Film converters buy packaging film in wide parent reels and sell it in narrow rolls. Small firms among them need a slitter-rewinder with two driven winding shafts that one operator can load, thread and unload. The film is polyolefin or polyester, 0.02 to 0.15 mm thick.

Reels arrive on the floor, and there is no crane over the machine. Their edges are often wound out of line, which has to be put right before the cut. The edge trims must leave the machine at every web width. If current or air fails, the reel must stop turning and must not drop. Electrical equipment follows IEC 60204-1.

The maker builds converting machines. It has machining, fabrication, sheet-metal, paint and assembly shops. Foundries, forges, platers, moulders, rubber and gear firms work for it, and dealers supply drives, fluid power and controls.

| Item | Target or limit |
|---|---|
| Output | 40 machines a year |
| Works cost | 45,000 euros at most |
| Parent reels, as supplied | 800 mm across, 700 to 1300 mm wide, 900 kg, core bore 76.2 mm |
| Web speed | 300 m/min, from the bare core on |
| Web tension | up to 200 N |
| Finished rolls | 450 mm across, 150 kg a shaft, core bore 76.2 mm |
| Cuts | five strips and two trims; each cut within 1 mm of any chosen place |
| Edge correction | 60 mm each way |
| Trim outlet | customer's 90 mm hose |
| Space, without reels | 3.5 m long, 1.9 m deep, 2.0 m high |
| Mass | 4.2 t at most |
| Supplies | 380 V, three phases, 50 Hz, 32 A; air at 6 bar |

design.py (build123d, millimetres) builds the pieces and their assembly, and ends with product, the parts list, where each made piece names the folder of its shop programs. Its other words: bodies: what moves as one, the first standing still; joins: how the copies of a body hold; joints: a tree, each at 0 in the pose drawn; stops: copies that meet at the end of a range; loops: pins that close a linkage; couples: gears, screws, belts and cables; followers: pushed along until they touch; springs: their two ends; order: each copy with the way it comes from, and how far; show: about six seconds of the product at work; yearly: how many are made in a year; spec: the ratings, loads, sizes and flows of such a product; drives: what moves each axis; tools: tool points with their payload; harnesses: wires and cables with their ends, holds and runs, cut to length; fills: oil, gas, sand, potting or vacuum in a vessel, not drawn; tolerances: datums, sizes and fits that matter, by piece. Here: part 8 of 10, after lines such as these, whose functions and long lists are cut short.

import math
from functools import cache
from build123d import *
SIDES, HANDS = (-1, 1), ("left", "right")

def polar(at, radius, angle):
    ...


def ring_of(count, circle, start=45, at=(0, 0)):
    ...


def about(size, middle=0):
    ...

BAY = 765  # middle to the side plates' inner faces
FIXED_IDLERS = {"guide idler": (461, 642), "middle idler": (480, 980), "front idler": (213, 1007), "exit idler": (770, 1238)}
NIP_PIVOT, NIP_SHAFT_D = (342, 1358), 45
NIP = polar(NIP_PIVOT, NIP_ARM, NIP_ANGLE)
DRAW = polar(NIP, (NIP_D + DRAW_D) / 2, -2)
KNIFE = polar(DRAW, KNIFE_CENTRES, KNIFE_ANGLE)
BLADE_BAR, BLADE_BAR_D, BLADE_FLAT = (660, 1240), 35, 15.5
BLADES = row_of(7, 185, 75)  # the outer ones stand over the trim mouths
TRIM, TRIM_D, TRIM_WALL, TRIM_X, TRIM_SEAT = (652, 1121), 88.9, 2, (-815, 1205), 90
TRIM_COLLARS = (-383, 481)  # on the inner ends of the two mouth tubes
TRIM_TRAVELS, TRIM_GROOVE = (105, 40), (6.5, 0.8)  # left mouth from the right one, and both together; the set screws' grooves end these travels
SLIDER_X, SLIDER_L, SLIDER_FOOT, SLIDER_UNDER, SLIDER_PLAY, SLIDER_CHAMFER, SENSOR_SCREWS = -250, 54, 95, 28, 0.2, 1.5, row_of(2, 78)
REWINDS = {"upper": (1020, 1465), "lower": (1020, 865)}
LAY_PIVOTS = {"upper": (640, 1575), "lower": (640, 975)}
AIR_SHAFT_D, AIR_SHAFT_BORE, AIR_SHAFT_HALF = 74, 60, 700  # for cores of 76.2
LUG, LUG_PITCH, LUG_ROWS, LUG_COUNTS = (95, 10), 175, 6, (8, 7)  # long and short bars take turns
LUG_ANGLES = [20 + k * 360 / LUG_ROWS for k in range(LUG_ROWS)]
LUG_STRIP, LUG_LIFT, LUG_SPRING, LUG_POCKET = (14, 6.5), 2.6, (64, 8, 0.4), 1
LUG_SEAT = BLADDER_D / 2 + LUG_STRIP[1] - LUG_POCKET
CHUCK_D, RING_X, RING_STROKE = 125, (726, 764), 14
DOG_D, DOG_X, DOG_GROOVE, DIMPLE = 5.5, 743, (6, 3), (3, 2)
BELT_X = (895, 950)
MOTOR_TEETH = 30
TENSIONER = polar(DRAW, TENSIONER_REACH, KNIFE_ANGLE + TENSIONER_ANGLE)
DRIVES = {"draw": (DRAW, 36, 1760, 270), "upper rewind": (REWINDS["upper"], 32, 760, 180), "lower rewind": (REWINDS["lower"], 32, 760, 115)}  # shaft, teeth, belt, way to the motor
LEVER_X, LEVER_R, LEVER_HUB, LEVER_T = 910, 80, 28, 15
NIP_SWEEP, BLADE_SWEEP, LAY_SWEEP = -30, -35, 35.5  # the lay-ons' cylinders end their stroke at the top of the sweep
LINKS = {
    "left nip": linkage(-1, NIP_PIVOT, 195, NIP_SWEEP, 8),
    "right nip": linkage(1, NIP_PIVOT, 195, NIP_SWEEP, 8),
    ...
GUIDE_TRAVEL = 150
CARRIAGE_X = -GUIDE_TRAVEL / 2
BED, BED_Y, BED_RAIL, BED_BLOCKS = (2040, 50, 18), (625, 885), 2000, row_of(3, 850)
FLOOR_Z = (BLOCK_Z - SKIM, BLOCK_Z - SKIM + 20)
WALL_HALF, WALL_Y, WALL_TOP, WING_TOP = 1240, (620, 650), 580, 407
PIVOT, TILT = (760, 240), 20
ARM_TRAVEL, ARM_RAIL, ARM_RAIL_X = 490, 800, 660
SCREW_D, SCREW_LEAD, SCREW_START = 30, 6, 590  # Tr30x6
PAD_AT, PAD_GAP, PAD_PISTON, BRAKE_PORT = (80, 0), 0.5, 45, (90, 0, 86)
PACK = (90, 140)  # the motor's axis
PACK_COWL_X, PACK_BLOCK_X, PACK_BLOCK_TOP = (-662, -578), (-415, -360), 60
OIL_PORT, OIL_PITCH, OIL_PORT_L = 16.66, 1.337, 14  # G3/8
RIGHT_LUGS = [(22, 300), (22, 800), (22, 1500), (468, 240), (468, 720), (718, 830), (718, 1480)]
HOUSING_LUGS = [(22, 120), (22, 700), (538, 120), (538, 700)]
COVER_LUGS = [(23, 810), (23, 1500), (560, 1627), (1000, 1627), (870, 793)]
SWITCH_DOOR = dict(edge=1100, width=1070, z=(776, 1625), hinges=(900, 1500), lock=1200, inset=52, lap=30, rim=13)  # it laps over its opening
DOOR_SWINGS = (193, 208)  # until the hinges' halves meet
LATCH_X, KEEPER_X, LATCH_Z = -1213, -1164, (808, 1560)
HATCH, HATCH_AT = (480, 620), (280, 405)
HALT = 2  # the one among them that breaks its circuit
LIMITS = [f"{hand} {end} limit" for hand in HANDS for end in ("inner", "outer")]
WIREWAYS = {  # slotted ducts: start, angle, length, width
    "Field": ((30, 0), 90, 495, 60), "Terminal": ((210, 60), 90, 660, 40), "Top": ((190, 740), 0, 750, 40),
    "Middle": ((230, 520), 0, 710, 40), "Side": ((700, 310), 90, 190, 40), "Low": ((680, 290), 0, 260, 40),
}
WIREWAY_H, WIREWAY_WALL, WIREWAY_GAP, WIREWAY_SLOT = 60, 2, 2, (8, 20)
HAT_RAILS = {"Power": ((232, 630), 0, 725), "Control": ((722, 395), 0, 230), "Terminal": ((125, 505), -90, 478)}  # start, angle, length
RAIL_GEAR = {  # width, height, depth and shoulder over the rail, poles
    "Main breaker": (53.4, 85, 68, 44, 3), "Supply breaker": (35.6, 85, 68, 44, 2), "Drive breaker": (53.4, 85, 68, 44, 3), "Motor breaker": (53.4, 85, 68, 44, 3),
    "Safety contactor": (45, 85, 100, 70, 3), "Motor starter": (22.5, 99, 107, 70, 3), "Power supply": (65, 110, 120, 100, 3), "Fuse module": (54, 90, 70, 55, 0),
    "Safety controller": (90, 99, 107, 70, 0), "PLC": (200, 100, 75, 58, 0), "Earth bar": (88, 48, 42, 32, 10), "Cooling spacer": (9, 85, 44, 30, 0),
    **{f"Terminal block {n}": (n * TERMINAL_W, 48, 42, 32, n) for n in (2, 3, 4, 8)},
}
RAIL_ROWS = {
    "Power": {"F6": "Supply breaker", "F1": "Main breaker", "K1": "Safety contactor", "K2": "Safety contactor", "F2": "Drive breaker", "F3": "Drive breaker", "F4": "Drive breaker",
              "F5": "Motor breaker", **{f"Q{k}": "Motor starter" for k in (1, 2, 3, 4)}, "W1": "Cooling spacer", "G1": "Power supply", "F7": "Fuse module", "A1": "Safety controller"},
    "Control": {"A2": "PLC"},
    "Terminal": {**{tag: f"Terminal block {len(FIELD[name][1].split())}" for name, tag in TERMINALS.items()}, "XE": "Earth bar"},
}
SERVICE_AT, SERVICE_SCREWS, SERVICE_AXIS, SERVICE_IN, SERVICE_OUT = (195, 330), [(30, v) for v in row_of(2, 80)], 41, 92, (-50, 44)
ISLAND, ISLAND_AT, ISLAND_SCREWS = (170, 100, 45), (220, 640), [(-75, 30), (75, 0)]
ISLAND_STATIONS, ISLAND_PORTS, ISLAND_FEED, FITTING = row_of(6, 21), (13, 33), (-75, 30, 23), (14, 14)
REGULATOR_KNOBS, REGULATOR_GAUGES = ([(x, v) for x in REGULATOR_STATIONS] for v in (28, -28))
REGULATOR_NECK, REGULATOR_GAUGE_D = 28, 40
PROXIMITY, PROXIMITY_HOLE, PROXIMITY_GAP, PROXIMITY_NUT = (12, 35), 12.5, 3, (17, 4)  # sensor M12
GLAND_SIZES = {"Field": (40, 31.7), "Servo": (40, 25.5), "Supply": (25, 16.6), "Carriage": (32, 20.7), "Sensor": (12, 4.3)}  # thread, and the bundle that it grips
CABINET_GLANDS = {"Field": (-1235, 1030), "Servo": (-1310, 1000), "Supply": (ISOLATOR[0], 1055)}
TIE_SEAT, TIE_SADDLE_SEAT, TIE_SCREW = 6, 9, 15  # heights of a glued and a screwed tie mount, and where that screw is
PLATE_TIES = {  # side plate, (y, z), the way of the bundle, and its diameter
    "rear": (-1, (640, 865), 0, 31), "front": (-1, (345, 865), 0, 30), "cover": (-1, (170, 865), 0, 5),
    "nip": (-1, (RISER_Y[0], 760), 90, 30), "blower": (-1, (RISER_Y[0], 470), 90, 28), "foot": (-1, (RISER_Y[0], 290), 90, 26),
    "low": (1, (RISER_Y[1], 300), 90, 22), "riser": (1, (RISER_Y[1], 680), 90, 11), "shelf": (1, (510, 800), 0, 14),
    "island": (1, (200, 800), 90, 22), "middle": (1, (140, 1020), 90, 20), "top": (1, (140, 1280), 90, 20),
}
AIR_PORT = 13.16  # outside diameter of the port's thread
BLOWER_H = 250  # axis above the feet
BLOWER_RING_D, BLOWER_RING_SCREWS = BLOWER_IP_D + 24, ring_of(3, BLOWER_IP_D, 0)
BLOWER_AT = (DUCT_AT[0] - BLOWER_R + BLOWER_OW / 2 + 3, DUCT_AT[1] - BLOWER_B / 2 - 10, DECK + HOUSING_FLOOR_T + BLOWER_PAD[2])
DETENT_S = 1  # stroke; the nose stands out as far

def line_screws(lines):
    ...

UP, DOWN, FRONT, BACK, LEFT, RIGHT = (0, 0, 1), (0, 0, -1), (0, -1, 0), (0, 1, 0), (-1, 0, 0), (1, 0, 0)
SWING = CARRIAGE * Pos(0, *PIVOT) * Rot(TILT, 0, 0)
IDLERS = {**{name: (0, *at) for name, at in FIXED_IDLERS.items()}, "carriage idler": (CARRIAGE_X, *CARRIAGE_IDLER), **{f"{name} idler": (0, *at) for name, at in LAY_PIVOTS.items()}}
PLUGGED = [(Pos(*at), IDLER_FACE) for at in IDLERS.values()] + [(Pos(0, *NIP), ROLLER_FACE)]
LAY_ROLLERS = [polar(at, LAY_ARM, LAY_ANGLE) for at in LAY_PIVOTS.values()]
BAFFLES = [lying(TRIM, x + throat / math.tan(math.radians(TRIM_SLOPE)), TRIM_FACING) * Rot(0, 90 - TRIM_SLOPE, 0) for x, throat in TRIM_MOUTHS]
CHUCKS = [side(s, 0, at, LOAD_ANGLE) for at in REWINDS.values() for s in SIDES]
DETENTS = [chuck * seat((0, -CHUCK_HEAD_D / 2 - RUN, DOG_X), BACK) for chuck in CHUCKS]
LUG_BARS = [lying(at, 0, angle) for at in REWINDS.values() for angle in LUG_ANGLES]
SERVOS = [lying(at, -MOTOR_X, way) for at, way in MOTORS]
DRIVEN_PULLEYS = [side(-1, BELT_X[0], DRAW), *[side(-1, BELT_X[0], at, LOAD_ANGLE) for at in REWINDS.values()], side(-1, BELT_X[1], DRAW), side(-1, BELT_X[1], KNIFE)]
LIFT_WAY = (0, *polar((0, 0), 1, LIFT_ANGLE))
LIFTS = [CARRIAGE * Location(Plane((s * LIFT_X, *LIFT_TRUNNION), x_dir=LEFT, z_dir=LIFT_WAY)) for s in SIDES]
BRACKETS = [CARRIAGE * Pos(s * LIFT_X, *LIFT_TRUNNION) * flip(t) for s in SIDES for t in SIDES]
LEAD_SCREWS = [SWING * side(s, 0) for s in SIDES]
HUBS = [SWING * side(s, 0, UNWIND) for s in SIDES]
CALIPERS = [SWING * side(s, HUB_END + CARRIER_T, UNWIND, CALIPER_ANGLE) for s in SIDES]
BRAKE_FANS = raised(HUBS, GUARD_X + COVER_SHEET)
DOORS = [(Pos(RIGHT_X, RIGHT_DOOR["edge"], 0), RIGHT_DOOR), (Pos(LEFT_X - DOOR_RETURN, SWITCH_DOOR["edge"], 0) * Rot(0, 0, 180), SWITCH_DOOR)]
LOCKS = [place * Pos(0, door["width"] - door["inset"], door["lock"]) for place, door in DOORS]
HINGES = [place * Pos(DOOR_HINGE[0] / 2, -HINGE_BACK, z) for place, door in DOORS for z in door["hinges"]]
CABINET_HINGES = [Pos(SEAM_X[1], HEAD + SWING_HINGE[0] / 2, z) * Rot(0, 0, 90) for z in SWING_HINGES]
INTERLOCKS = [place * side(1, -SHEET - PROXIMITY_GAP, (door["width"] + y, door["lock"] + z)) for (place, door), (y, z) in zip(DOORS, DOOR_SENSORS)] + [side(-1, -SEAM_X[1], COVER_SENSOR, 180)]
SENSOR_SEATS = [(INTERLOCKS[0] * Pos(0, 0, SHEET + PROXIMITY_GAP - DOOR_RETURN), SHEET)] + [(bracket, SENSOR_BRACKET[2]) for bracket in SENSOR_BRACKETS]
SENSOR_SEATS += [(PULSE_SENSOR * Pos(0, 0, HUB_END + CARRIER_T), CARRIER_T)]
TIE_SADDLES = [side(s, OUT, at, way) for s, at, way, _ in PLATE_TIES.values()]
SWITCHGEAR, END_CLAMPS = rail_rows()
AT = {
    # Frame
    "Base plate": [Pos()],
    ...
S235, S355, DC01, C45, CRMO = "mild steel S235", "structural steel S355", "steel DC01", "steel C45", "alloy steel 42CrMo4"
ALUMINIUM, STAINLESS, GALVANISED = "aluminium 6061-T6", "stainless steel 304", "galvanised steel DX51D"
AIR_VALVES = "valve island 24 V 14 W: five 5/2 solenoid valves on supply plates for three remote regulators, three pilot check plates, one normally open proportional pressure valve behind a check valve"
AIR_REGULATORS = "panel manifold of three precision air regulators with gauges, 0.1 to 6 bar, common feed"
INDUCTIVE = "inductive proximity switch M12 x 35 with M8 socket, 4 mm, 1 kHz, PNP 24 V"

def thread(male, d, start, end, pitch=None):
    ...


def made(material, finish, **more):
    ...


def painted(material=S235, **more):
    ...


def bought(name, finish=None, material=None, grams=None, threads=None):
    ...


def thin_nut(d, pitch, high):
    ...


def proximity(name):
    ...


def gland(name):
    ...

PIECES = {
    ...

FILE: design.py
    "Air service unit": bought("lockable hand valve and filter regulator G3/8 with gauge, 6 bar", "grey paint", "aluminium", 800, [thread(False, OIL_PORT, *[(SERVICE_OUT[0], SERVICE_OUT[1] - y, SERVICE_AXIS) for y in (0, OIL_PORT_L)], OIL_PITCH)]),
    "Service unit screw": bought("ISO4762 M6x16"),
    "Dump valve": bought("solenoid dump and soft-start valve G3/8 with pressure switch, 24 V 2 W, push-in 10", "grey paint", "aluminium", 380, [thread(True, OIL_PORT, (0, 0, 0), (0, -11, 0), OIL_PITCH)]),
    "Valve island": bought(AIR_VALVES, "anodised aluminium", "aluminium", 2900, [thread(False, AIR_PORT, *[(ISLAND_STATIONS[-1], ISLAND[1] / 2 - y, ISLAND_FEED[2]) for y in (0, 10)], OIL_PITCH)]),
    "Valve island screw": bought("ISO4762 M6x55"),
    "Brake reservoir": bought("air reservoir 0.2 l, 16 bar, G1/4", "stainless steel", STAINLESS, threads=[thread(True, AIR_PORT, (0, 0, 0), (0, 0, -8), OIL_PITCH)]),
    "Regulator block": bought(AIR_REGULATORS, "black plastic", "aluminium", 1100, [thread(True, REGULATOR_NECK, (*at, 0), (*at, 9), 1) for at in REGULATOR_KNOBS]),
    "Regulator nut": thin_nut(REGULATOR_NECK, 1, 6),
    "Throttle elbow": bought("one-way throttle elbow G1/4 for tube 8", "nickel", "brass", 42, [thread(True, AIR_PORT, (0, 0, 0), (0, 0, -7), OIL_PITCH)]),
    # Sensors and cable ways
    "Interlock switch": proximity("inductive safety interlock switch M12 x 35 with lead, 4 mm, 24 V, two safe outputs"),
    "Arm limit switch": proximity(INDUCTIVE),
    "Pulse sensor": proximity(f"{INDUCTIVE}, for up to 150 C"),
    "Sensor nut": thin_nut(PROXIMITY[0], 1, PROXIMITY_NUT[1]),
    "Sensor bracket": painted(),
    "Lead tray": made(DC01, "black paint"),
    "Tray arm": made(DC01, "black paint"),
    "Lead finger": made(DC01, "black paint"),
    "Finger screw": bought("ISO7380 M4x8"),
    "Field gland": gland("Field"),
    "Servo gland": gland("Servo"),
    "Supply gland": gland("Supply"),
    "Carriage gland": gland("Carriage"),
    "Sensor gland": gland("Sensor"),
    "Gland nut M40": thin_nut(40, 1.5, 6),
    "Gland nut M32": thin_nut(32, 1.5, 6),
    "Gland nut M25": thin_nut(25, 1.5, 6),
    "Gland nut M12": thin_nut(12, 1.5, 6),
    "Cable grommet": bought("open cable grommet, bore 32, for a hole of 40", "black rubber", "rubber EPDM"),
    "Port bush": bought("slit cable bush, bore 21.6, for a hole of 32", "black rubber", "rubber EPDM"),
    "Tie saddle": bought("screw-on cable tie mount, M6", "black plastic", "PA6"),
    "Tie saddle screw": bought("ISO7380 M6x12"),
    "Tie base": bought("adhesive cable tie mount 28 x 20", "white plastic", "PA6"),
}
for name, piece in PIECES.items():
    if "bought" not in piece:
        piece["folder"] = name.lower().replace(" ", "_").replace("-", "_")


def every(*names):
    return [f"{name}-{n + 1}" for name in names for n in range(len(AT[name]))]


def share(k, count, *names):
    """The copies that belong to unit k of so many like units."""
    return [copy for name in names for n, copy in enumerate(every(name)) if n * count // len(AT[name]) == k]


def lots(name, *counts):
    """The copies of a part that serves in several places: so many for each, and the rest for the last."""
    starts = [sum(counts[:k]) for k in range(len(counts) + 1)]
    return [every(name)[start:end] for start, end in zip(starts, starts[1:] + [None])]


def handed(k, units, *names):
    """The copies at the left (0) or right (1) ends of so many units."""
    return [copy for unit in range(units) for copy in share(2 * unit + k, 2 * units, *names)]


def joined(how, many, few):
    many, few = (every(x) if isinstance(x, str) else x for x in (many, few))
    return [[copy, few[n * len(few) // len(many)], how] for n, copy in enumerate(many)]


def place_of(copy):
    name, _, n = copy.rpartition("-")
    return AT[name][int(n) - 1]


def spot(place, point=(0, 0, 0)):
    return [round(v, 3) for v in (place * Pos(*point)).position]


def heading(place, way=UP):
    return [round(v, 6) for v in (place * Pos(*way)).position - place.position]


# Bodies and joints
BODIES, JOINTS, LOOPS, COUPLES, FOLLOWERS, SPRINGS, MOTIONS = {"frame": []}, [], [], [], [], [], []


def joint(name, kind, on, at, axis, copies, travel=None, **more):
    BODIES[name] = copies
    JOINTS.append({"name": name, "type": kind, "on": on, "moves": name, "at": at, "axis": axis, **({"range": travel} if travel else {}), **more})


def drive(name, by, rated, peak, speed, brake=False):
    MOTIONS.append({"joint": name, "by": by, "rated": rated, "peak": peak, "speed": speed, "brake": brake})


def roller_shell(k):
    return share(k, len(PLUGGED), "Roller plug", "Roller bearing outer ring")


def roller_inside(k):
    return share(k, len(PLUGGED), "Roller bearing inner ring", "Roller circlip")


def stubs(k):
    return STUB_COPIES[2 * k:2 * k + 2] + share(k, 3, "Stub pin")


def lever(*units):
    return [copy for k in units for copy in share(k, len(LINKS), "Pivot lever", "Lever key", "Lever set screw")]


def pulley_fixing(*units):
    return [copy for k in units for copy in (every("Pulley key")[k], DRIVEN_GRUBS[k])]


CARRIAGE_WELDMENT = ("Carriage floor", "Carriage wall", "Carriage rib", "Splice table", "Idler bracket", "Pedestal")
LIFT_CASE = ("Lift cylinder barrel", "Lift cylinder cap", "Lift cylinder head", "Lift cylinder trunnion", "Lift cylinder tie rod")
GEAR_CASE = ("Gear motor case", "Gear motor stator", "Gear motor cowl")
DRIVEN = every("Draw pulley", "Rewind pulley", "Knife pulley")
BELTS = every("Draw belt", "Rewind belt")
SPINDLES = [f"{name}-{n}" for n in (1, 2) for name in ("Drive spindle", "Tail spindle")]
STUB_COPIES = ["Lever stub-1", "Lever stub-2", "Tail stub-1", "Lever stub-3", "Tail stub-2", "Lever stub-4"]
BARS = [copy for pair in zip(every("Long lug bar"), every("Short lug bar")) for copy in pair]
LEAVES = every("Right door", "Switch cabinet door")
MOUTH_TUBES, TRIM_BAFFLES = every("Left trim tube", "Right trim tube"), every("Trim baffle", "Small trim baffle")
PANEL_BUTTONS = every("Push button")[:HALT] + every("Halt button") + every("Push button")[HALT:]
SENSOR_NUT, TIE_BASE = every("Sensor nut"), every("Tie base")
LATCH_NUTS, KEEPER_NUTS = lots("Latch nut", len(LATCH_Z))
DATA_SCREWS, TOUCH_SCREWS = lots("Panel screw", 4)
HAT_SCREWS, WIREWAY_SCREWS = lots("Rail and duct screw", len(line_screws(HAT_RAILS)))
INLET_SCREWS, LID_SCREWS = lots("Cover screw", len(BLOWER_RING_SCREWS))
TRUNNION_NIPPLES, PIN_NIPPLES, NUT_NIPPLES = lots("Grease nipple", 2, 2)
DRIVEN_GRUBS, MOTOR_GRUBS = lots("Pulley set screw", len(DRIVEN_PULLEYS))
CHUCK_CLIPS, UNWIND_CLIPS = lots("Spindle circlip", len(CHUCKS))
WIRING_DUCTS, DUCT_LIDS = (every(*[f"{name} {kind}" for name in WIREWAYS]) for kind in ("wiring duct", "duct lid"))
CABINET_GLAND, CABINET_GLAND_NUT = [f"{name} gland-1" for name in CABINET_GLANDS], every("Gland nut M40")[:2] + every("Gland nut M25")

CONTROL_GEAR = WIRING_DUCTS + DUCT_LIDS + CABINET_GLAND + CABINET_GLAND_NUT + ["Earth screw-1", "Earth stud-1", "Earth nut-1", "Interlock switch-2", *SENSOR_NUT[2:4]] + every(
    "Control boss", "Control plate", "Control plate screw", *[f"{name} rail" for name in HAT_RAILS], "Rail and duct screw", "End clamp", *RAIL_GEAR, "Servo drive", "Servo drive screw",
    "Board standoff", "Guide board", "Board screw", "Tie post", "Switch block", "Switch block screw")

joint("web guide", "slide", "frame", (CARRIAGE_X, BED_Y[0], FLOOR_Z[0]), RIGHT, roller_inside(4) + every(
    *CARRIAGE_WELDMENT, "Carriage block", "Carriage block screw", "Carriage stop", "Stop plate", "Carriage stop bolt", "Carriage idler shaft", "Carriage idler screw",
    "Guide actuator rod", "Actuator clevis", "Clevis screw", "Push plate", "Push arm", "Push arm bolt", "Swing trunnion", "Trunnion screw",
    "Trunnion plug", "Lead screw bearing outer ring", "Cylinder bracket", "Bracket foot", "Bracket gusset", "Cylinder bracket screw") + TRUNNION_NIPPLES + ["Actuator pin-2"], (0, GUIDE_TRAVEL))
drive("web guide", ["Guide actuator case-1", "Guide actuator rod-1"], 3000, 4500, 20)
joint("roll lift", "hinge", "web guide", spot(SWING), RIGHT, every(
    "Swing beam", "Swing cheek", "Swing bush", "Lift lever", "Lift pin", "Lift pin circlip", "Arm rail", "Arm rail screw", *GEAR_CASE,
    "Gearbox bracket", "Gearbox spacer", "Gearbox screw", "Gearbox nut", "Cable trunk", "Trunk screw", "Arm limit switch") + every("Sensor bracket")[2:] + SENSOR_NUT[6:-2] + PIN_NIPPLES + TIE_BASE[:12], (-TILT, 0))
drive("roll lift", ["Lift cylinder barrel-1", "Lift cylinder rod-1"], 11500, 12200, 1.8, True)  # both cylinders at 70 bar; the pilot check valve holds
for k, (s, hand) in enumerate(zip(SIDES, HANDS)):
    joint(f"{hand} lift cylinder", "hinge", "web guide", spot(LIFTS[k]), RIGHT, share(k, 2, *LIFT_CASE, "Burst valve", "Hose elbow"))
    joint(f"{hand} lift rod", "slide", f"{hand} lift cylinder", spot(LIFTS[k]), LIFT_WAY, share(k, 2, "Lift cylinder rod", "Lift rod eye"))
    LOOPS.append({"between": [f"{hand} lift rod", "roll lift"], "at": spot(AT["Lift pin"][k]), "axis": RIGHT})
    joint(f"{hand} arm", "slide", "roll lift", spot(AT["Arm block"][4 * k]), (-s, 0, 0), share(
        k, 2, "Unwind arm", "Arm saddle", "Arm gusset", "Arm block", "Saddle screw", "Nut bracket", "Nut bracket screw", "Arm nut", "Arm nut screw", "Unwind housing", "Unwind housing screw",
        "Unwind front bearing outer ring", "Unwind rear bearing outer ring", "Brake carrier", "Brake caliper", "Brake screw",
        "Guard post", "Brake guard", "Guard band", "Brake guard screw", "Brake fan", "Brake fan screw") + [NUT_NIPPLES[k], TIE_BASE[12 + k]] + ["Pulse sensor-1", *SENSOR_NUT[-2:]] * k, (0, ARM_TRAVEL))
    joint(f"{hand} lead screw", "hinge", "roll lift", spot(LEAD_SCREWS[k], (0, 0, WALL_HALF)), (s, 0, 0), share(
        k, 2, "Arm lead screw", "Lead screw bearing inner ring", "Bearing lock nut", "Screw sleeve", "Gear key", "Screw washer", "Gear end screw", "Gear motor hollow shaft"))
    COUPLES.append({"follows": f"{hand} lead screw", "drive": f"{hand} arm", "ratio": 360 / SCREW_LEAD, "between": share(k, 2, "Arm lead screw", "Arm nut"), "unit": True})
    drive(f"{hand} arm", share(k, 2, "Gear motor case", "Gear motor hollow shaft"), 6000, 9000, 13.7, True)  # the torque limiter slips at the rated thrust
    joint(f"{hand} unwind", "hinge", f"{hand} arm", spot(AT["Unwind spindle"][k]), RIGHT, share(
        k, 2, "Unwind spindle", "Core chuck", "Core chuck screw", "Unwind front bearing inner ring", "Unwind rear bearing inner ring", "Brake disc", "Disc key", "Disc set screw") + [UNWIND_CLIPS[k]])
    joint(f"{hand} brake fan", "hinge", f"{hand} arm", spot(BRAKE_FANS[k]), (s, 0, 0), share(k, 2, "Brake fan wheel"))
    drive(f"{hand} brake fan", share(k, 2, "Brake fan", "Brake fan wheel"), 0.015, 0.03, 17000)
    for face, piston in zip(("inner", "outer"), share(k, 2, "Brake piston")):
        joint(f"{hand} {face} brake pad", "slide", f"{hand} arm", spot(place_of(piston)), heading(place_of(piston), DOWN), [piston], (0, PAD_GAP))
        drive(f"{hand} {face} brake pad", [f"Brake caliper-{k + 1}", piston], 950, 950, 20)

joint("draw", "hinge", "frame", (0, *DRAW), RIGHT, ["Draw roller-1", DRIVEN[0], DRIVEN[3], *pulley_fixing(0, 3), *share(0, 2, "Drive journal", "Tail journal", "Flange unit inner ring")])
joint("knife roller", "hinge", "frame", (0, *KNIFE), RIGHT, ["Grooved roller-1", DRIVEN[4], *pulley_fixing(4), *share(1, 2, "Drive journal", "Tail journal", "Flange unit inner ring")])
COUPLES.append({"follows": "knife roller", "drive": "draw", "between": [DRIVEN[4], DRIVEN[3]], "belt": "Knife belt-1"})
joint("tension pulley", "hinge", "frame", (-BELT_X[1], *TENSIONER), RIGHT, ["Tension pulley-1"])
COUPLES.append({"follows": "tension pulley", "drive": "draw", "between": ["Tension pulley-1", DRIVEN[3]], "belt": "Knife belt-1"})
joint("nip", "hinge", "frame", (0, *NIP_PIVOT), RIGHT, every("Nip shaft", "Nip arm", "Nip clamp screw", "Nip axle") + share(0, 3, "Arm key", "Axle screw") + roller_inside(7) + stubs(0) + lever(0, 1), (NIP_SWEEP, 0))
joint("nip roller", "hinge", "nip", (0, *NIP), RIGHT, every("Nip core", "Nip cover") + roller_shell(7))
COUPLES.append({"follows": "nip roller", "drive": "draw", "between": ["Nip cover-1", "Draw roller-1"], "friction": True})
joint("blade bar", "hinge", "frame", (0, *BLADE_BAR), RIGHT, every(
    "Blade bar", "Blade bar collar", "Collar set screw", "Blade holder", "Razor blade", "Blade clamp", "Blade screw", "Holder strap", "Strap screw") + lever(2), (BLADE_SWEEP, 0))
for k, (name, at) in enumerate(REWINDS.items()):
    joint(f"{name} rewind", "hinge", "frame", (0, *at), RIGHT, [DRIVEN[k + 1], *pulley_fixing(k + 1), *CHUCK_CLIPS[2 * k:2 * k + 2]] + share(
        k, 2, "Drive spindle", "Tail spindle", "Chuck bearing inner ring", "Air shaft tube", "Air shaft bladder", "Bladder plug", "Bladder ferrule", "Plug O-ring", "Air shaft journal", "Journal screw", "Air shaft valve"))
    for row, n in enumerate(range(k * LUG_ROWS, (k + 1) * LUG_ROWS), 1):  # the air in the bladder lifts the lugs
        joint(f"{name} lugs {row}", "slide", f"{name} rewind", spot(LUG_BARS[n], (AIR_SHAFT_BORE / 2, 0, 0)), heading(LUG_BARS[n], RIGHT), [BARS[n], *share(n, len(BARS), "Lug spring")], (0, LUG_LIFT), holds_by="load")
        SPRINGS += [{"copy": bow, "from": [f"{name} lugs {row}", spot(place_of(bow), (LUG_SEAT, 0, 0))], "to": [f"{name} rewind", spot(place_of(bow), (AIR_SHAFT_BORE / 2, 0, 0))]} for bow in share(n, len(BARS), "Lug spring")]
    for n, (s, hand) in enumerate(zip(SIDES, HANDS), 2 * k):
        catch = [f"Ring detent ball-{n + 1}", SPINDLES[n]]
        joint(f"{name} {hand} chuck ring", "slide", f"{name} rewind", (s * DOG_X, *at), (s, 0, 0), share(n, 4, "Chuck ring", "Ring pin", "Ring dog screw", "Ring detent"), (0, RING_STROKE), holds_by=catch)
        joint(f"{name} {hand} detent", "slide", f"{name} {hand} chuck ring", spot(DETENTS[n]), heading(DETENTS[n], DOWN), catch[:1], (0, DETENT_S - 0.1))
        FOLLOWERS.append({"joint": f"{name} {hand} detent", "between": catch, "toward": -1})
    joint(f"{name} lay-on", "hinge", "frame", (0, *LAY_PIVOTS[name]), RIGHT, share(k, 2, "Lay-on shaft", "Lay-on arm", "Lay-on axle", "Lay-on bearing inner ring", "Lay-on circlip", "Arm set screw")
          + share(k + 1, 3, "Arm key", "Axle screw") + roller_inside(k + 5) + stubs(k + 1) + lever(k + 3), (0, LAY_SWEEP))
    joint(f"{name} lay-on roller", "hinge", f"{name} lay-on", (0, *LAY_ROLLERS[k]), RIGHT, share(k, 2, "Lay-on core", "Lay-on cover", "Lay-on bearing outer ring"))
for k, ((name, at), on) in enumerate(zip(IDLERS.items(), ["frame"] * 4 + ["web guide", "upper lay-on", "lower lay-on"])):
    joint(name, "hinge", on, at, RIGHT, [f"Idler tube-{k + 1}", *roller_shell(k)])
for k, (name, (_, teeth, _, _)) in enumerate(DRIVES.items()):
    joint(f"{name} motor", "hinge", "frame", spot(SERVOS[k]), RIGHT, share(k, 3, "Servo shaft", "Motor pulley") + [MOTOR_GRUBS[k]])
    COUPLES.append({"follows": f"{name} motor", "drive": name, "between": [f"Motor pulley-{k + 1}", DRIVEN[k]], "belt": BELTS[k]})
    drive(name, share(k, 3, "Servo housing", "Servo shaft"), 27 * teeth / MOTOR_TEETH, 80 * teeth / MOTOR_TEETH, 8400 if k else 7640)
for k, (name, link) in enumerate(LINKS.items()):
    moved, post = "nip" if name.endswith("nip") else name, (link["s"] * LEVER_X, *link["post"])
    joint(f"{name} cylinder", "hinge", "frame", post, RIGHT, share(k, 5, "Air cylinder body", "Throttle elbow"))
    joint(f"{name} rod", "slide", f"{name} cylinder", post, heading(AT["Air cylinder rod"][k]), share(k, 5, "Air cylinder rod", "Rod fork", "Fork pin", "Fork circlip"))
    LOOPS.append({"between": [f"{name} rod", moved], "at": spot(AT["Fork pin"][k]), "axis": RIGHT})
    if k:
        torque = 150 if moved == "nip" else 75  # the nip has two cylinders
        drive(moved, share(k, 5, "Air cylinder body", "Air cylinder rod"), torque, 1.2 * torque, 35)
joint("trim blower", "hinge", "frame", spot(Pos(*BLOWER_AT), (0, 0, BLOWER_H)), BACK, ["Blower wheel-1"])
drive("trim blower", ["Blower motor-1", "Blower wheel-1"], 3.7, 8.1, 17100)
joint("right trim mouth", "slide", "frame", (BAY, *TRIM), LEFT, ["Right trim tube-1", "Small trim baffle-1", "Trim collar-2", "Trim collar screw-2"],
      (0, TRIM_TRAVELS[1]), holds_by=["Trim collar screw-3", "Right trim tube-1"])
joint("left trim mouth", "slide", "right trim mouth", (TRIM_COLLARS[1], *TRIM), LEFT, every("Left trim tube", "Middle trim tube", "Trim baffle", "Trim guide") + ["Trim collar-1", "Trim collar screw-1"],
      (0, TRIM_TRAVELS[0]), holds_by=["Trim collar screw-2", "Middle trim tube-1"])
joint("oil pump", "hinge", "frame", (PACK_BLOCK_X[0], *PACK), RIGHT, every("Pump motor shaft", "Pump coupling", "Gear pump shaft"))
drive("oil pump", every("Pump motor", "Pump motor shaft"), 7.5, 17, 8400)
joint("sensor slider", "slide", "frame", spot(AT["Sensor slider"][0]), RIGHT, every("Sensor slider", "Guide sensor", "Sensor screw", "Slider thumb screw", "Lead finger", "Finger screw"),
      about(2 * BAY - SLIDER_FOOT, -SLIDER_X), holds_by=["Slider thumb screw-1", "Sensor rule-1"])
joint("switch cabinet", "hinge", "frame", spot(CABINET_HINGES[1]), DOWN, every(
    "Switch cabinet hood", "Hinge post", "Switch cabinet wall", "Switch cabinet back", "Switch cabinet floor", "Cabinet handle", "Handle screw", "Latch spring", "Latch pivot", "Roof fan", "Roof fan screw",
    "Touch panel", "Push button", "Halt button", "Main switch", "Heavy hinge socket half", "Hinge pad") + CONTROL_GEAR + LATCH_NUTS + TOUCH_SCREWS + ["Emergency stop-1", *every("Panel nut")[:-1], "Sensor bracket-1", *every("Hinge pin half")[2:]],
    (0, 90), after={"lower latch": 90, "upper latch": 90})
for k, name in enumerate(("lower latch", "upper latch")):
    joint(name, "hinge", "switch cabinet", (LATCH_X, 0, LATCH_Z[k]), FRONT, [f"Cabinet latch-{k + 1}"], (0, 338), holds_by=share(k, 2, "Latch spring", "Cabinet latch"))
for k, (name, on) in enumerate((("right door", "frame"), ("switch cabinet door", "switch cabinet"))):
    leaf = [LEAVES[k], *share(k, 2, "Door lock body", "Door lock screw"), *share(k, 2, "Hinge socket half"), *["Door filter-1", "Door seal-1", "Earth stud-2", "Earth nut-2"] * k]
    joint(name, "hinge", on, spot(HINGES[2 * k]), DOWN, leaf, (0, DOOR_SWINGS[k]), after={f"{name} lock": 90})
    joint(f"{name} lock", "hinge", name, spot(LOCKS[k]), heading(LOCKS[k], RIGHT), share(k, 2, "Door lock barrel"), (0, 90), holds_by=share(k, 2, "Door lock body", "Door lock barrel"))

# Joins; the welds are MAG fillets on plate, and stitched TIG seams on sheet and on the trim tube
LUGGED = ["Right cabinet hood-1"] * 3 + ["Right cabinet back-1"] * 4 + ["Motor housing shell-1"] * 2 + ["Motor housing back-1"] * 2 + ["Drive cover-1"] * len(COVER_LUGS)
WELDS = [
    ("Tray arm", "Lead tray"), ("Guard band", "Brake guard"),
    (every("Foot", "Base beam", "Rail bed"), "Base plate"), ("Tie flange", "Tie tube"), ("Blower spigot", "Blower flange"),
    (TRIM_BAFFLES, MOUTH_TUBES), ("Trim collar", MOUTH_TUBES), ("Trim guide", "Left trim tube"),
    ("Drive journal", every("Draw roller", "Grooved roller")), ("Tail journal", every("Draw roller", "Grooved roller")),
    (every("Carriage floor", *CARRIAGE_WELDMENT[2:]), "Carriage wall"), ("Push plate", "Push arm"), ("Carriage stop", "Stop plate"),
    ("Cylinder bracket", "Bracket foot"), ("Bracket gusset", "Bracket foot"), ("Bracket gusset", "Cylinder bracket"),
    (every("Swing cheek", "Lift lever"), "Swing beam"), ("Gearbox bracket", "Swing cheek"), ("Unwind arm", "Arm saddle"), ("Arm gusset", "Arm saddle"), ("Arm gusset", "Unwind arm"),
    ("Cabinet lug", LUGGED), (every("Right cabinet hood", "Right cabinet back"), "Right cabinet wall"), ("Right cabinet back", "Right cabinet hood"),
    (every("Motor housing back", "Motor housing floor", "Motor housing wall"), "Motor housing shell"), (every("Motor housing floor", "Motor housing wall"), "Motor housing back"), ("Blower pad", "Motor housing floor"), (every("Cover post", "Swing stop"), "Drive cover"),
    (every("Switch cabinet wall", "Switch cabinet back", "Switch cabinet floor", "Hinge post"), "Switch cabinet hood"), ("Hinge post", "Switch cabinet back"), ("Door stop", "Right cabinet wall"),
    ("Hinge pad", "Switch cabinet wall"), ("Hinge pin half", every("Right cabinet wall") * 2 + every("Hinge pad")), ("Hinge socket half", LEAVES),
    ("Hinge frame arm", "Hinge frame post"), ("Hinge frame arm", "Hinge frame foot"), (every("Hinge frame post", "Hinge frame arm"), "Drive cover"),
    ("Heavy hinge pin half", "Drive cover"), ("Heavy hinge socket half", "Switch cabinet hood"), ("Earth stud", every("Switch cabinet floor", "Switch cabinet door")),
    ("Control boss", "Switch cabinet back"), ("Sensor bracket", ["Switch cabinet wall-1", "Cover post-1"] + every("Swing beam") * len(LIMITS)),
]
PRESSED = [
    ("Side plate dowel", "Base plate"), ("Side plate dowel", every("Left side plate", "Right side plate")),
    ("Roller plug", every("Idler tube", "Nip core")), ("Roller bearing outer ring", "Roller plug"), ("Lay-on bearing outer ring", "Lay-on core"),
    (handed(0, 4, "Pivot bush"), "Left side plate"), (handed(1, 4, "Pivot bush"), "Right side plate"), ("Swing bush", "Swing cheek"),
    ("Chuck bearing inner ring", SPINDLES), ("Chuck bearing outer ring", "Chuck housing"), ("Ring pin", "Chuck ring"),
    ("Stub pin", every("Nip shaft", "Lay-on shaft")), ("Stub pin", STUB_COPIES), ("Trim sleeve", every("Left side plate", "Right side plate")),
    ("Lead screw bearing outer ring", "Swing trunnion"), ("Lead screw bearing inner ring", "Arm lead screw"),
    ("Unwind front bearing inner ring", "Unwind spindle"), ("Unwind rear bearing inner ring", "Unwind spindle"),
    ("Unwind front bearing outer ring", "Unwind housing"), ("Unwind rear bearing outer ring", "Unwind housing"), ("Port bush", every("Left side plate", "Right side plate")),
]
BONDED = [
    ("Nip cover", "Nip core"), ("Lay-on cover", "Lay-on core"), ("Door seal", "Switch cabinet door"),
    ("Tie base", every("Swing beam") * 12 + every("Arm saddle") + every("Lead tray") * 3 + every("Base plate") * 8 + every("Right cabinet wall")),
]
SNAPPED = [
    ("Roller circlip", every("Idler shaft", "Carriage idler shaft", "Lay-on shaft", "Nip axle")), ("Lay-on circlip", "Lay-on axle"), (CHUCK_CLIPS, SPINDLES),
    (UNWIND_CLIPS, "Unwind spindle"), ("Post circlip", "Cylinder post"), ("Fork circlip", "Fork pin"), ("Lift pin circlip", "Lift pin"),
    (DUCT_LIDS, WIRING_DUCTS), ("Door filter", "Switch cabinet door"),
]
CLAMPED = [("Duct clip", "Trim duct"), ("End clamp", [f"{name} rail-1" for name in HAT_RAILS]), ("Nip arm", "Nip shaft")]
CRIMPED = [("Bladder ferrule", "Air shaft bladder"), ("Bladder plug", "Air shaft bladder")]
JOINED = {"weld": WELDS, "press": PRESSED, "glue": BONDED, "snap": SNAPPED, "clamp": CLAMPED, "crimp": CRIMPED}
JOINS = [join for how, pairs in JOINED.items() for pair in pairs for join in joined(how, *pair)]


# Order of assembly
def put(copies, way=None, travel=60):
    return [{"put": every(copies) if isinstance(copies, str) else copies, **({"from": way, "travel": travel} if way else {})}]


def axial(copies, travel=60, sense=1):
    """Puts copies in along their own z; those that come the same way share a step."""
    ways = {}
    for copy in every(copies) if isinstance(copies, str) else copies:
        ways.setdefault(tuple(heading(place_of(copy), (0, 0, sense))), []).append(copy)
    return [step for way, same in ways.items() for step in put(same, way, travel)]


def singly(copies, travel=60, each=1):
    return [step for n in range(0, len(copies), each) for step in axial(copies[n:n + each], travel)]


def via(copies, *moves):
    return [{"put": copies, "path": [move for move in moves if any(move)]}]


def swung(steps, at, axis, angle):
    return [{**steps[0], "turn": {"at": at, "axis": axis, "angle": angle}}]


def keyed(copies):
    return [step for copy in copies for step in put([copy], heading(place_of(copy), LEFT), 15)]


def group(name, *steps):
    return [{"group": name, "steps": [step for some in steps for step in some]}]


def fitted(name, way, travel):
    return put([f"@{name}"], way, travel)


def bearing(name, n):
    return [f"{name} bearing outer ring-{n + 1}", f"{name} bearing inner ring-{n + 1}"]


def plugged_roller(k, shell, shaft):
    steps = put([shell]) + axial(share(k, 8, "Roller plug")) + axial(bearing("Roller", 2 * k)) + put([shaft], RIGHT, 1750)
    return steps + axial(bearing("Roller", 2 * k + 1), 300) + axial(share(k, 8, "Roller circlip"), 300)


def hung_arms(k, name, roller):
    screws = share(k - 1, 2, "Arm set screw") if k else every("Nip clamp screw")
    return keyed(share(k, 3, "Arm key")) + put(name[:1], LEFT, 250) + fitted(roller, RIGHT, 60) + put(name[1:], RIGHT, 250) + axial(share(k, 3, "Axle screw") + screws, 70)


def plate_fixings(k):
    """Dowels and screws go in from the outside, through the plate's pockets and its window."""
    return [step for name, lift in (("Side plate dowel", 62), ("Side plate screw", 72)) for step in via(share(k, 2, name), (0, 0, lift), (100 * SIDES[k], 0, 0))]


def chuck_steps(n):
    """A chuck is built on the bench and goes into its side plate from the outside."""
    def own(*names):
        return share(n, len(CHUCKS), *names)

    ring = group(f"ring {n + 1}", put(own("Chuck ring")), axial(own("Ring pin")))
    chuck = group(f"chuck {n + 1}", put(own("Chuck housing")), axial(bearing("Chuck", 2 * n), sense=-1), axial(bearing("Chuck", 2 * n + 1)), axial([SPINDLES[n]], 170, -1), axial([CHUCK_CLIPS[n]], 80),
                  fitted(f"ring {n + 1}", heading(CHUCKS[n], DOWN), 70), axial(own("Ring dog screw"), 25), axial(own("Ring detent", "Ring detent ball"), 25, -1))
    return ring + chuck + fitted(f"chuck {n + 1}", heading(CHUCKS[n]), 130) + axial(own("Chuck housing screw"))


def earthing(k):
    return singly(share(k, 2, "Earth stud", "Earth nut"), 100)


def door_steps(k):
    out = heading(DOORS[k][0], RIGHT)
    steps = group(f"door {k + 1}", put([LEAVES[k]]), put(share(k, 2, "Hinge socket half") + every("Door filter")[:k], out), (earthing(k) + put("Door seal", RIGHT)) * k)
    steps += swung(fitted(f"door {k + 1}", UP, 25), spot(HINGES[2 * k]), DOWN, 90)
    return steps + swung(put(share(k, 2, "Door lock body", "Door lock barrel"), out), spot(LOCKS[k]), out, -90) + axial(share(k, 2, "Door lock screw"))


def sensor_steps(n):
    return axial([every("Interlock switch", "Arm limit switch", "Pulse sensor")[n]], 40, -1) + singly(share(n, len(SENSOR_SEATS), "Sensor nut"), 30)


def tagged(tag):
    """The copy that bears a tag of the circuit."""
    piece = SWITCHGEAR[tag][0]
    return every(piece)[[other for other, (kind, _) in SWITCHGEAR.items() if kind == piece].index(tag)]


def row_steps(k, name):
    first, last = share(k, len(RAIL_ROWS), "End clamp")
    return [step for copy in (first, *map(tagged, RAIL_ROWS[name]), last) for step in put([copy], heading(place_of(copy), RIGHT), HAT_RAILS[name][2])]


SWING_BACK, SWING_FRONT, SWING_UP = (heading(SWING, way) for way in (BACK, FRONT, UP))
CABINET_LUG, CABINET_SCREW = every("Cabinet lug"), every("Cabinet screw")
ORDER = put("Base plate") + put("Foot", DOWN, 20) + put(every("Base beam", "Rail bed"), UP) + axial("Levelling screw")
ORDER += put("Carriage rail", UP) + axial("Carriage rail screw") + put("Carriage block", LEFT, 1900)
ORDER += put("Left side plate", UP) + plate_fixings(0) + axial(handed(0, 4, "Pivot bush"), sense=-1)
for k, shell in enumerate(every("Draw roller", "Grooved roller")):
    ORDER += axial(share(2 * k, 4, "Flange unit housing", "Flange unit inner ring")) + axial(share(2 * k, 4, "Flange unit screw"))
    ORDER += group(f"roller {k + 1}", put([shell]), axial(share(k, 2, "Drive journal", "Tail journal"))) + fitted(f"roller {k + 1}", RIGHT, 260)
ORDER += group("nip roller", plugged_roller(7, "Nip core-1", "Nip axle-1")[:1], [{"put": ["Nip cover-1"], "in_place": "wound"}], plugged_roller(7, "Nip core-1", "Nip axle-1")[1:])
ORDER += group("nip", put("Nip shaft"), hung_arms(0, every("Nip arm"), "nip roller"))
for k, name in enumerate(LAY_PIVOTS):
    ORDER += group(f"{name} lay-on roller", put(share(k, 2, "Lay-on core")), [{"put": share(k, 2, "Lay-on cover"), "in_place": "wound"}], axial(bearing("Lay-on", 2 * k)),
                   put(share(k, 2, "Lay-on axle"), RIGHT, 1450), axial(bearing("Lay-on", 2 * k + 1)), axial(share(k, 2, "Lay-on circlip")))
    ORDER += group(f"{name} lay-on", plugged_roller(k + 5, f"Idler tube-{k + 6}", f"Lay-on shaft-{k + 1}"), hung_arms(k + 1, share(k, 2, "Lay-on arm"), f"{name} lay-on roller"))
for k in range(len(BLADES)):
    ORDER += group(f"razor {k + 1}", put(share(k, 7, "Blade holder")), *[axial(share(k, 7, name)) for name in ("Razor blade", "Blade clamp", "Blade screw")])
ORDER += group("blade bar", put("Blade bar"), *[fitted(f"razor {k + 1}", DOWN, 80) for k in range(len(BLADES))], put("Holder strap", UP), axial("Strap screw"))
ORDER += swung(fitted("blade bar", RIGHT, 80), (0, *BLADE_BAR), RIGHT, BLADE_SWEEP)
for k, (s, hand) in enumerate(zip(SIDES, HANDS)):
    ORDER += group(f"{hand} trim mouth", put([MOUTH_TUBES[k]]), put(share(k, 2, "Trim collar"), (-s, 0, 0)), put([TRIM_BAFFLES[k]], heading(BAFFLES[k], RIGHT), 170), axial("Trim guide") * (s < 0))
ORDER += group("trim tube", put("Middle trim tube"), fitted("left trim mouth", LEFT, 80), fitted("right trim mouth", RIGHT, 160), axial(every("Trim collar screw")[:2]))
ORDER += axial(["Trim sleeve-1"]) + fitted("trim tube", RIGHT, 180)
ORDER += group("right side", put("Right side plate"), axial(handed(1, 4, "Pivot bush"), sense=-1), axial("Thrust bush", sense=-1), axial(["Trim sleeve-2"]))
ORDER += fitted("right side", RIGHT, 520) + plate_fixings(1) + axial(["Trim collar screw-3"], 20)
ORDER += axial("Blade bar collar", 120) + axial("Collar set screw", 20)
for k, name in enumerate(REWINDS):
    steps = put(share(k, 2, "Air shaft tube"))
    for n, angle in enumerate(LUG_ANGLES, k * LUG_ROWS):
        ORDER += group(f"lugs {n + 1}", put([BARS[n]]), put(share(n, len(BARS), "Lug spring"), heading(LUG_BARS[n], RIGHT), 20))
        steps += via([f"@lugs {n + 1}"], (0, *polar((0, 0), -13, angle)), (1450, 0, 0))
    ORDER += group(f"{name} bladder", put(share(k, 2, "Air shaft bladder")), *[axial(share(k, 2, part), 40) for part in ("Bladder plug", "Bladder ferrule", "Plug O-ring")])
    ORDER += group(f"{name} air shaft", steps, fitted(f"{name} bladder", RIGHT, 1450), axial(share(k, 2, "Air shaft journal")), axial(share(k, 2, "Journal screw", "Air shaft valve")))
    ORDER += chuck_steps(2 * k) + fitted(f"{name} air shaft", RIGHT, 1650) + chuck_steps(2 * k + 1)
for k in (1, 3):
    ORDER += axial(share(k, 4, "Flange unit housing", "Flange unit inner ring"), 80) + axial(share(k, 4, "Flange unit screw"))
for k, (name, way) in enumerate((("nip", FRONT), ("upper lay-on", UP), ("lower lay-on", BACK))):  # these go in and out of the finished frame
    ORDER += fitted(name, way, 560) + axial(stubs(k)[:2], 130) + axial(stubs(k)[2:], 45)
for k, name in enumerate(FIXED_IDLERS):
    ORDER += group(name, plugged_roller(k, f"Idler tube-{k + 1}", f"Idler shaft-{k + 1}")) + fitted(name, FRONT if k < 3 else BACK, 560) + axial(share(k, 4, "Idler screw"), 100)
for k, way in enumerate((UP, FRONT)):
    ORDER += group(f"tie {k + 1}", put(share(k, 2, "Tie tube")), axial(share(k, 2, "Tie flange"))) + fitted(f"tie {k + 1}", way, 180)
    for bolt, corner in zip(share(k, 2, "Tie bolt"), ring_of(4, 70) * 2):
        ORDER += via([bolt], heading(place_of(bolt), (0, 0, 60)), heading(place_of(bolt), (*corner, 0)))
ORDER += axial(TIE_BASE[17:-1], 100) + axial("Buffer pad") + axial("Buffer")

ORDER += group("carriage idler", plugged_roller(4, "Idler tube-5", "Carriage idler shaft-1"))
for k, hand in enumerate(HANDS):
    ORDER += group(f"{hand} stop", put(share(k, 2, "Stop plate")), put(share(k, 2, "Carriage stop"), FRONT))
ORDER += group("carriage", put("Carriage floor"), put("Carriage wall", UP), put("Carriage rib", FRONT), put(every("Idler bracket", "Pedestal"), BACK), put("Splice table", UP),
               fitted("left stop", FRONT, 60), fitted("right stop", FRONT, 60), axial("Carriage stop bolt"))
ORDER += via(["@carriage"], (0, 0, 5), (0, 700, 0)) + singly(every("Carriage block screw")[::2], 45, 6) + axial(every("Carriage block screw")[1::2], 45)
SWING_STEPS = put("Swing beam") + put(["Swing cheek-1"], LEFT) + put(["Swing cheek-2"], RIGHT) + put(["Gearbox bracket-1"], LEFT) + put(["Gearbox bracket-2"], RIGHT)
SWING_STEPS += put("Lift lever", SWING_UP, 220) + axial("Swing bush", 260) + axial("Lift rod eye", 100, -1) + axial("Lift pin", 120, -1) + axial(every("Lift pin circlip") + PIN_NIPPLES)
SWING_STEPS += axial("Arm rail") + axial("Arm rail screw") + axial(every("Sensor bracket")[2:], sense=-1) + [step for n in range(len(LIMITS)) for step in sensor_steps(len(INTERLOCKS) + n)]
for k, (s, hand) in enumerate(zip(SIDES, HANDS)):
    def own(*names):
        return share(k, 2, *names)

    ORDER += group(f"{hand} brake guard", put(own("Brake guard")), put(own("Guard band"), (-s, 0, 0)))
    ORDER += group(f"{hand} arm", put(own("Arm saddle")), put(own("Unwind arm"), SWING_BACK), put(own("Arm gusset"), (s, 0, 0), 300), axial(own("Unwind housing")), axial(own("Unwind housing screw")),
                   axial(bearing("Unwind front", k), sense=-1), axial(own("Unwind spindle"), 200, -1), axial(bearing("Unwind rear", k), 80), axial([UNWIND_CLIPS[k]]),
                   put(own("Brake carrier"), (s, 0, 0)), axial(own("Brake screw")[:4]), sensor_steps(len(SENSOR_SEATS) - 1) * k,
                   put(own("Disc key"), heading(HUBS[k], LEFT), 6), axial(own("Brake disc")), axial(own("Disc set screw"), 20),
                   put(own("Brake caliper", "Brake piston"), heading(CALIPERS[k], RIGHT), 100), axial(own("Brake screw")[4:], 35), axial(own("Core chuck"), sense=-1), axial(own("Core chuck screw")),
                   axial(own("Guard post")), fitted(f"{hand} brake guard", (s, 0, 0), 100), axial(own("Brake guard screw")), axial(own("Brake fan", "Brake fan wheel")), axial(own("Brake fan screw")))
    ORDER += group(f"{hand} nut", put(own("Nut bracket")), axial(own("Arm nut")), axial(own("Arm nut screw") + [NUT_NIPPLES[k]]))
    SWING_STEPS += put(own("Arm block"), (-s, 0, 0), 800) + fitted(f"{hand} arm", SWING_BACK, 60) + fitted(f"{hand} nut", SWING_FRONT, 200) + singly(own("Saddle screw", "Nut bracket screw"), each=2)
ORDER += group("swing frame", SWING_STEPS, axial(TIE_BASE[:14])) + fitted("swing frame", BACK, 600) + axial("Arm lead screw", 700)
for k, (s, hand) in enumerate(zip(SIDES, HANDS)):
    ORDER += group(f"{hand} trunnion", put(share(k, 2, "Swing trunnion")), axial(share(k, 2, "Trunnion plug") + [TRUNNION_NIPPLES[k]]),
                   axial(bearing("Lead screw", 2 * k)), axial(bearing("Lead screw", 2 * k + 1))) + fitted(f"{hand} trunnion", (s, 0, 0), 260)
    ORDER += axial(share(k, 2, "Trunnion screw")) + singly(share(k, 2, "Bearing lock nut", "Screw sleeve"), 170)
    ORDER += keyed(share(k, 2, "Gear key")) + put(share(k, 2, *GEAR_CASE, "Gear motor hollow shaft"), (s, 0, 0), 130)
    ORDER += put(share(k, 2, "Gearbox spacer"), (s, 0, 0), 100) + axial(share(k, 2, *LIFT_CASE, "Lift cylinder rod"), 120, -1)
ORDER += axial("Gearbox screw", 80)
for n in range(4):
    ORDER += via(share(n, 4, "Gearbox nut"), heading(SWING, (0, -14, 0)), (25 * SIDES[n % 2], 0, 0), heading(SWING, (0, -120, 0)))
ORDER += axial("Screw washer") + axial("Gear end screw") + put("Cable trunk", SWING_BACK) + axial("Trunk screw")
for n, bracket in enumerate(BRACKETS):
    out = heading(bracket, RIGHT)
    ORDER += group(f"bracket {n + 1}", put(share(n, 4, "Bracket foot")), put(share(n, 4, "Cylinder bracket"), FRONT), put(share(n, 4, "Bracket gusset"), out)) + fitted(f"bracket {n + 1}", out, 40)
ORDER += axial("Cylinder bracket screw", 45) + axial("Burst valve", 20) + axial("Hose elbow", 20)
ORDER += fitted("carriage idler", BACK, 100) + axial("Carriage idler screw")
ORDER += group("push bracket", put("Push arm"), put("Push plate", FRONT), put("Actuator clevis", LEFT), axial("Clevis screw")) + fitted("push bracket", UP, 60) + axial("Push arm bolt")
ORDER += put("Actuator anchor", UP) + axial("Anchor screw", 100)
ORDER += group("sensor", put("Sensor slider"), put("Guide sensor", DOWN), axial("Sensor screw"), put("Sensor rule", RIGHT, 700), axial("Slider thumb screw"), axial("Lead finger"), axial("Finger screw"))
ORDER += group("lead tray", put("Lead tray"), put("Tray arm", DOWN), axial(TIE_BASE[14:17]))
ORDER += fitted("sensor", BACK, 40) + fitted("lead tray", BACK, 60) + via(every("Rule screw"), (0, 60, 0), (0, 0, 30), (0, 500, 0))
ORDER += group("port block", put("Port block"), axial(every("Gallery plug", "Spill plug", "Valve hose banjo"), 15), axial(every("Banjo bolt", "Lowering relief valve"), 40))
ORDER += group("power pack", put(every("Pump motor", "Pump motor shaft")), put("Pump coupling", RIGHT), put("Pump manifold", RIGHT, 100), axial("Manifold screw", 100), axial("Tank O-ring", 20),
               put(every("Gear pump", "Gear pump shaft"), RIGHT), via(every("Gear pump screw"), (103, 0, 0), (0, 0, 100)), put("Oil tank", RIGHT, 260), axial(every("Tank screw", "Tank breather")),
               axial(every("Port O-ring")[:2]), fitted("port block", UP, 60),
               axial(every("Port O-ring")[2:]), put("Lift valve stack", UP), axial("Valve screw", 160),
               put("Gauge pipe", FRONT), put("Gauge cock", UP), put("Pressure gauge", UP)) + fitted("power pack", FRONT, 250)
for k, s in enumerate(SIDES):
    ORDER += via(every("Pump screw")[k::2], (0, 0, 26), (0, 70 * s, 0), (0, 0, 460))
PAST_TANK = (60, 0, 0), (0, -650, 0)  # the actuator goes in once the oil hoses are tied down
ORDER += via(every("Guide actuator case", "Guide actuator tube", "Guide actuator cap", "Guide actuator rod"), (0, 0, 90), *PAST_TANK) + via(every("Actuator pin"), (0, -60, 0), *PAST_TANK)

ORDER += keyed(every("Pulley key")) + axial(DRIVEN[:3], 130) + axial(DRIVEN[3:], 80) + axial(DRIVEN_GRUBS, 20) + axial("Motor post")
for k, name in enumerate(DRIVES):
    ORDER += group(f"{name} motor", put(share(k, 3, "Motor plate")), axial(share(k, 3, "Servo housing", "Servo shaft"), 100, -1), axial(share(k, 3, "Servo screw"), 220),
                   put(share(k, 3, "Motor pulley"), RIGHT, 80), axial([MOTOR_GRUBS[k]])) + fitted(f"{name} motor", LEFT, 140)
ORDER += axial("Motor post screw", 170) + axial(every("Tension hub", "Tension pulley")) + axial("Tension screw", 190)
ORDER += [{"put": [copy], "in_place": "wound"} for copy in (*BELTS, "Knife belt-1")] + axial("Cylinder post") + keyed(every("Lever key"))
for k, (name, link) in enumerate(LINKS.items()):
    ORDER += group(f"{name} cylinder", put(share(k, 5, "Air cylinder body", "Air cylinder rod")), axial(share(k, 5, "Rod fork")), put(share(k, 5, "Pivot lever"), heading(AT["Rod fork"][k])),
                   axial(share(k, 5, "Fork pin")), axial(share(k, 5, "Fork circlip"))) + fitted(f"{name} cylinder", (link["s"], 0, 0), 80)
ORDER += axial(every("Post circlip", "Lever set screw"), 20)
for name, unit, fitting in (("air supply", "Air service unit", "Dump valve"), ("air valves", "Valve island", "Brake reservoir")):
    ORDER += group(name, put(unit), put(fitting, UP, 30)) + fitted(name, RIGHT, 60)
ORDER += axial(every("Throttle elbow", "Tie saddle", "Port bush")) + axial(every("Service unit screw", "Valve island screw", "Tie saddle screw") + ["Earth screw-2"], 130)

ORDER += group("right cabinet", put("Right cabinet wall"), put("Right cabinet hood", LEFT), put("Right cabinet back", LEFT, 320), put(["Door stop-1"], LEFT, 320), put(CABINET_LUG[:7], LEFT),
               put(every("Hinge pin half")[:2], RIGHT), sensor_steps(0), axial(["Emergency stop-2", *every("Air inlet", "Fill coupler")]), axial(every("Panel nut")[-1:] + every("Bulkhead nut")),
               via(every("Regulator block"), (0, -60, 0), (-320, 0, 0)), axial("Regulator nut"), axial(TIE_BASE[-1:], 320))
ORDER += fitted("right cabinet", RIGHT, 400) + axial("Trim grommet", 100)
ORDER += group("blower", put(every("Blower scroll", "Blower motor", "Blower wheel")), axial("Blower guard"), axial(INLET_SCREWS))
ORDER += group("blower outlet", put("Blower flange"), put("Blower spigot", UP))
ORDER += group("motor housing", put("Motor housing shell"), put("Motor housing back", BACK), put("Motor housing floor", DOWN), put("Blower pad", UP), put("Motor housing wall", LEFT), put(CABINET_LUG[7:11], RIGHT),
               via(["@blower"], (0, 0, 100), (500, 0, 0)), *[via(share(k, 2, "Blower screw"), (0, 0, 20), (90 * s, 0, 0), (0, 0, 300)) for k, s in enumerate(SIDES)],
               fitted("blower outlet", UP, 30), axial("Blower flange screw"), axial("Blower flange nut", 10), axial(every("Carriage gland", "Cable grommet")), axial("Gland nut M32")) + fitted("motor housing", LEFT, 400)
ORDER += put(["Duct clip-1"], UP) + put(["Duct clip-2"], LEFT) + [{"put": ["Trim duct-1"], "in_place": "threaded"}]
ORDER += group("hinge frame", put("Hinge frame post"), put("Hinge frame arm", RIGHT), put("Hinge frame foot", RIGHT))
ORDER += group("drive cover", put("Drive cover"), fitted("hinge frame", LEFT, 400), put("Cover post", LEFT), put(CABINET_LUG[11:], RIGHT), put(every("Heavy hinge pin half", "Swing stop"), BACK), put("Data plate", FRONT),
               axial(DATA_SCREWS + every("Latch keeper")), axial(KEEPER_NUTS), put(["Sensor bracket-2"], BACK), sensor_steps(2),
               axial(["Field gland-2", "Servo gland-2", "Sensor gland-1"]), axial(every("Gland nut M40", "Gland nut M12")[2:])) + fitted("drive cover", LEFT, 400)
for screw, (y, z) in zip(CABINET_SCREW, RIGHT_LUGS):
    ORDER += via([screw], (200, 0, 0), (0, 250 - y, 0), (200, 0, 0))
for screw, (y, z) in zip(CABINET_SCREW[7:], HOUSING_LUGS):
    ORDER += via([screw], (-680, 0, 0), (0, HATCH_AT[0] - y, HATCH_AT[1] - z), (-150, 0, 0))
ORDER += via(every("Hinge frame screw"), (-200, 0, 0), (0, -45, 0), (-200, 0, 0)) + axial(CABINET_SCREW[11:], 420)
ORDER += group("controls", put("Control plate"), axial([f"{name} rail-1" for name in HAT_RAILS]), axial(HAT_SCREWS), *[row_steps(k, name) for k, name in enumerate(RAIL_ROWS)],
               axial(WIRING_DUCTS), axial(WIREWAY_SCREWS + ["Earth screw-1"], 130),
               axial(every("Servo drive", "Board standoff", "Tie post")), axial("Guide board"), axial(every("Servo drive screw", "Board screw"), 240))
ORDER += group("switch cabinet", put("Switch cabinet hood"), put("Switch cabinet floor", DOWN), put("Switch cabinet wall", LEFT), put(["Sensor bracket-1", "Hinge post-1"], RIGHT, 400), put("Switch cabinet back", RIGHT),
               put("Hinge pad", LEFT), put(every("Hinge pin half")[2:], LEFT), put("Heavy hinge socket half", BACK), earthing(0), put("Cabinet handle", FRONT), put("Touch panel", BACK),
               put("Control boss", LEFT, 400), put("Roof fan", UP, 80), axial(["Emergency stop-1", *every("Push button", "Halt button", "Main switch"), *CABINET_GLAND]),
               axial(TOUCH_SCREWS + every("Handle screw", "Roof fan screw", "Panel nut")[:-1], 150), via(CABINET_GLAND_NUT, (0, 0, 150), (0, -100, 0), (-400, 0, 0)),
               sensor_steps(1)[:-1], via(SENSOR_NUT[3:4], (40, 0, 0), (0, 100, 0)),
               fitted("controls", LEFT, 400), axial("Control plate screw", 400), axial("Switch block", sense=-1), via(every("Switch block screw"), (0, 0, 30), (0, -80, 0)))

ORDER += via(["@switch cabinet"], (0, 0, 45), (-100, 0, 0)) + put("Latch spring", FRONT) + put("Cabinet latch", FRONT) + axial("Latch pivot")
for nut, z in zip(LATCH_NUTS, LATCH_Z):
    ORDER += via([nut], (0, 30, 0), (-270, 0, 0), (0, 200, SWITCH_DOOR["lock"] - z), (-100, 0, 0))
ORDER += via(DUCT_LIDS[:1], (-20, 0, 0), (0, -60, 0)) + axial(DUCT_LIDS[1:], 20) + put("Motor housing hatch", LEFT) + axial(LID_SCREWS) + door_steps(0) + door_steps(1)


ENDS, HOLDS, SLACK = {}, {}, {}
PLUG_LENGTHS, EASY_BEND = {"M8": 30, "M12": 42, "M23": 64, "D-sub": 34, "ferrule": 5, "ring": 11}, 80
CABINET_HUNG = LATCH_NUTS[-1]
THREADED = {"fitted_in_place": True}  # these ends are made up once the cable is through its glands
CORE_COLOURS, MOTOR_COLOURS = ("brown", "blue", "black", "white", "grey", "pink", "violet", "orange"), ("brown", "black", "grey", "green-yellow")


def node(point):
    return point if isinstance(point, str) else tuple(round(v, 2) for v in point)


def end(name, copy, by, place, at=(0, 0, 0), out=UP, row=RIGHT, **more):
    ENDS[name] = {"on": copy, "by": by, "at": spot(place, at), "out": heading(place, out), "row": heading(place, row), **more}
    return name


def hold(how, copy, place, at=(0, 0, 0), way=RIGHT):
    HOLDS[node(spot(place, at))] = {how: copy, "at": spot(place, at), "along": heading(place, way)}
    return spot(place, at)


def gripped(copy):
    return hold("by", copy, place_of(copy), (0, 0, 14 + GLAND_SIZES[copy.split()[0]][0] / 4), UP)


def saddle(name):
    k = [*PLATE_TIES].index(name)
    return hold("tie", f"Tie saddle-{k + 1}", TIE_SADDLES[k], (0, 0, TIE_SADDLE_SEAT + PLATE_TIES[name][3] / 2))


def slack(length, *points, **more):
    """A loop of this free length between two holds."""
    SLACK[node(points[0])] = length, more
    return points


def duct_round(points):
    """The duct that holds most of this way, if one does."""
    line = Wire.make_polygon(points, close=False)
    samples = [line @ (k / 20) for k in range(21)]
    for copy, (_, _, length, width) in zip(WIRING_DUCTS, WIREWAYS.values()):
        if sum(0 <= x <= length and abs(y) < width / 2 and 0 < z < WIREWAY_H for x, y, z in within(place_of(copy).inverse(), *samples)) > len(samples) / 2:
            return copy
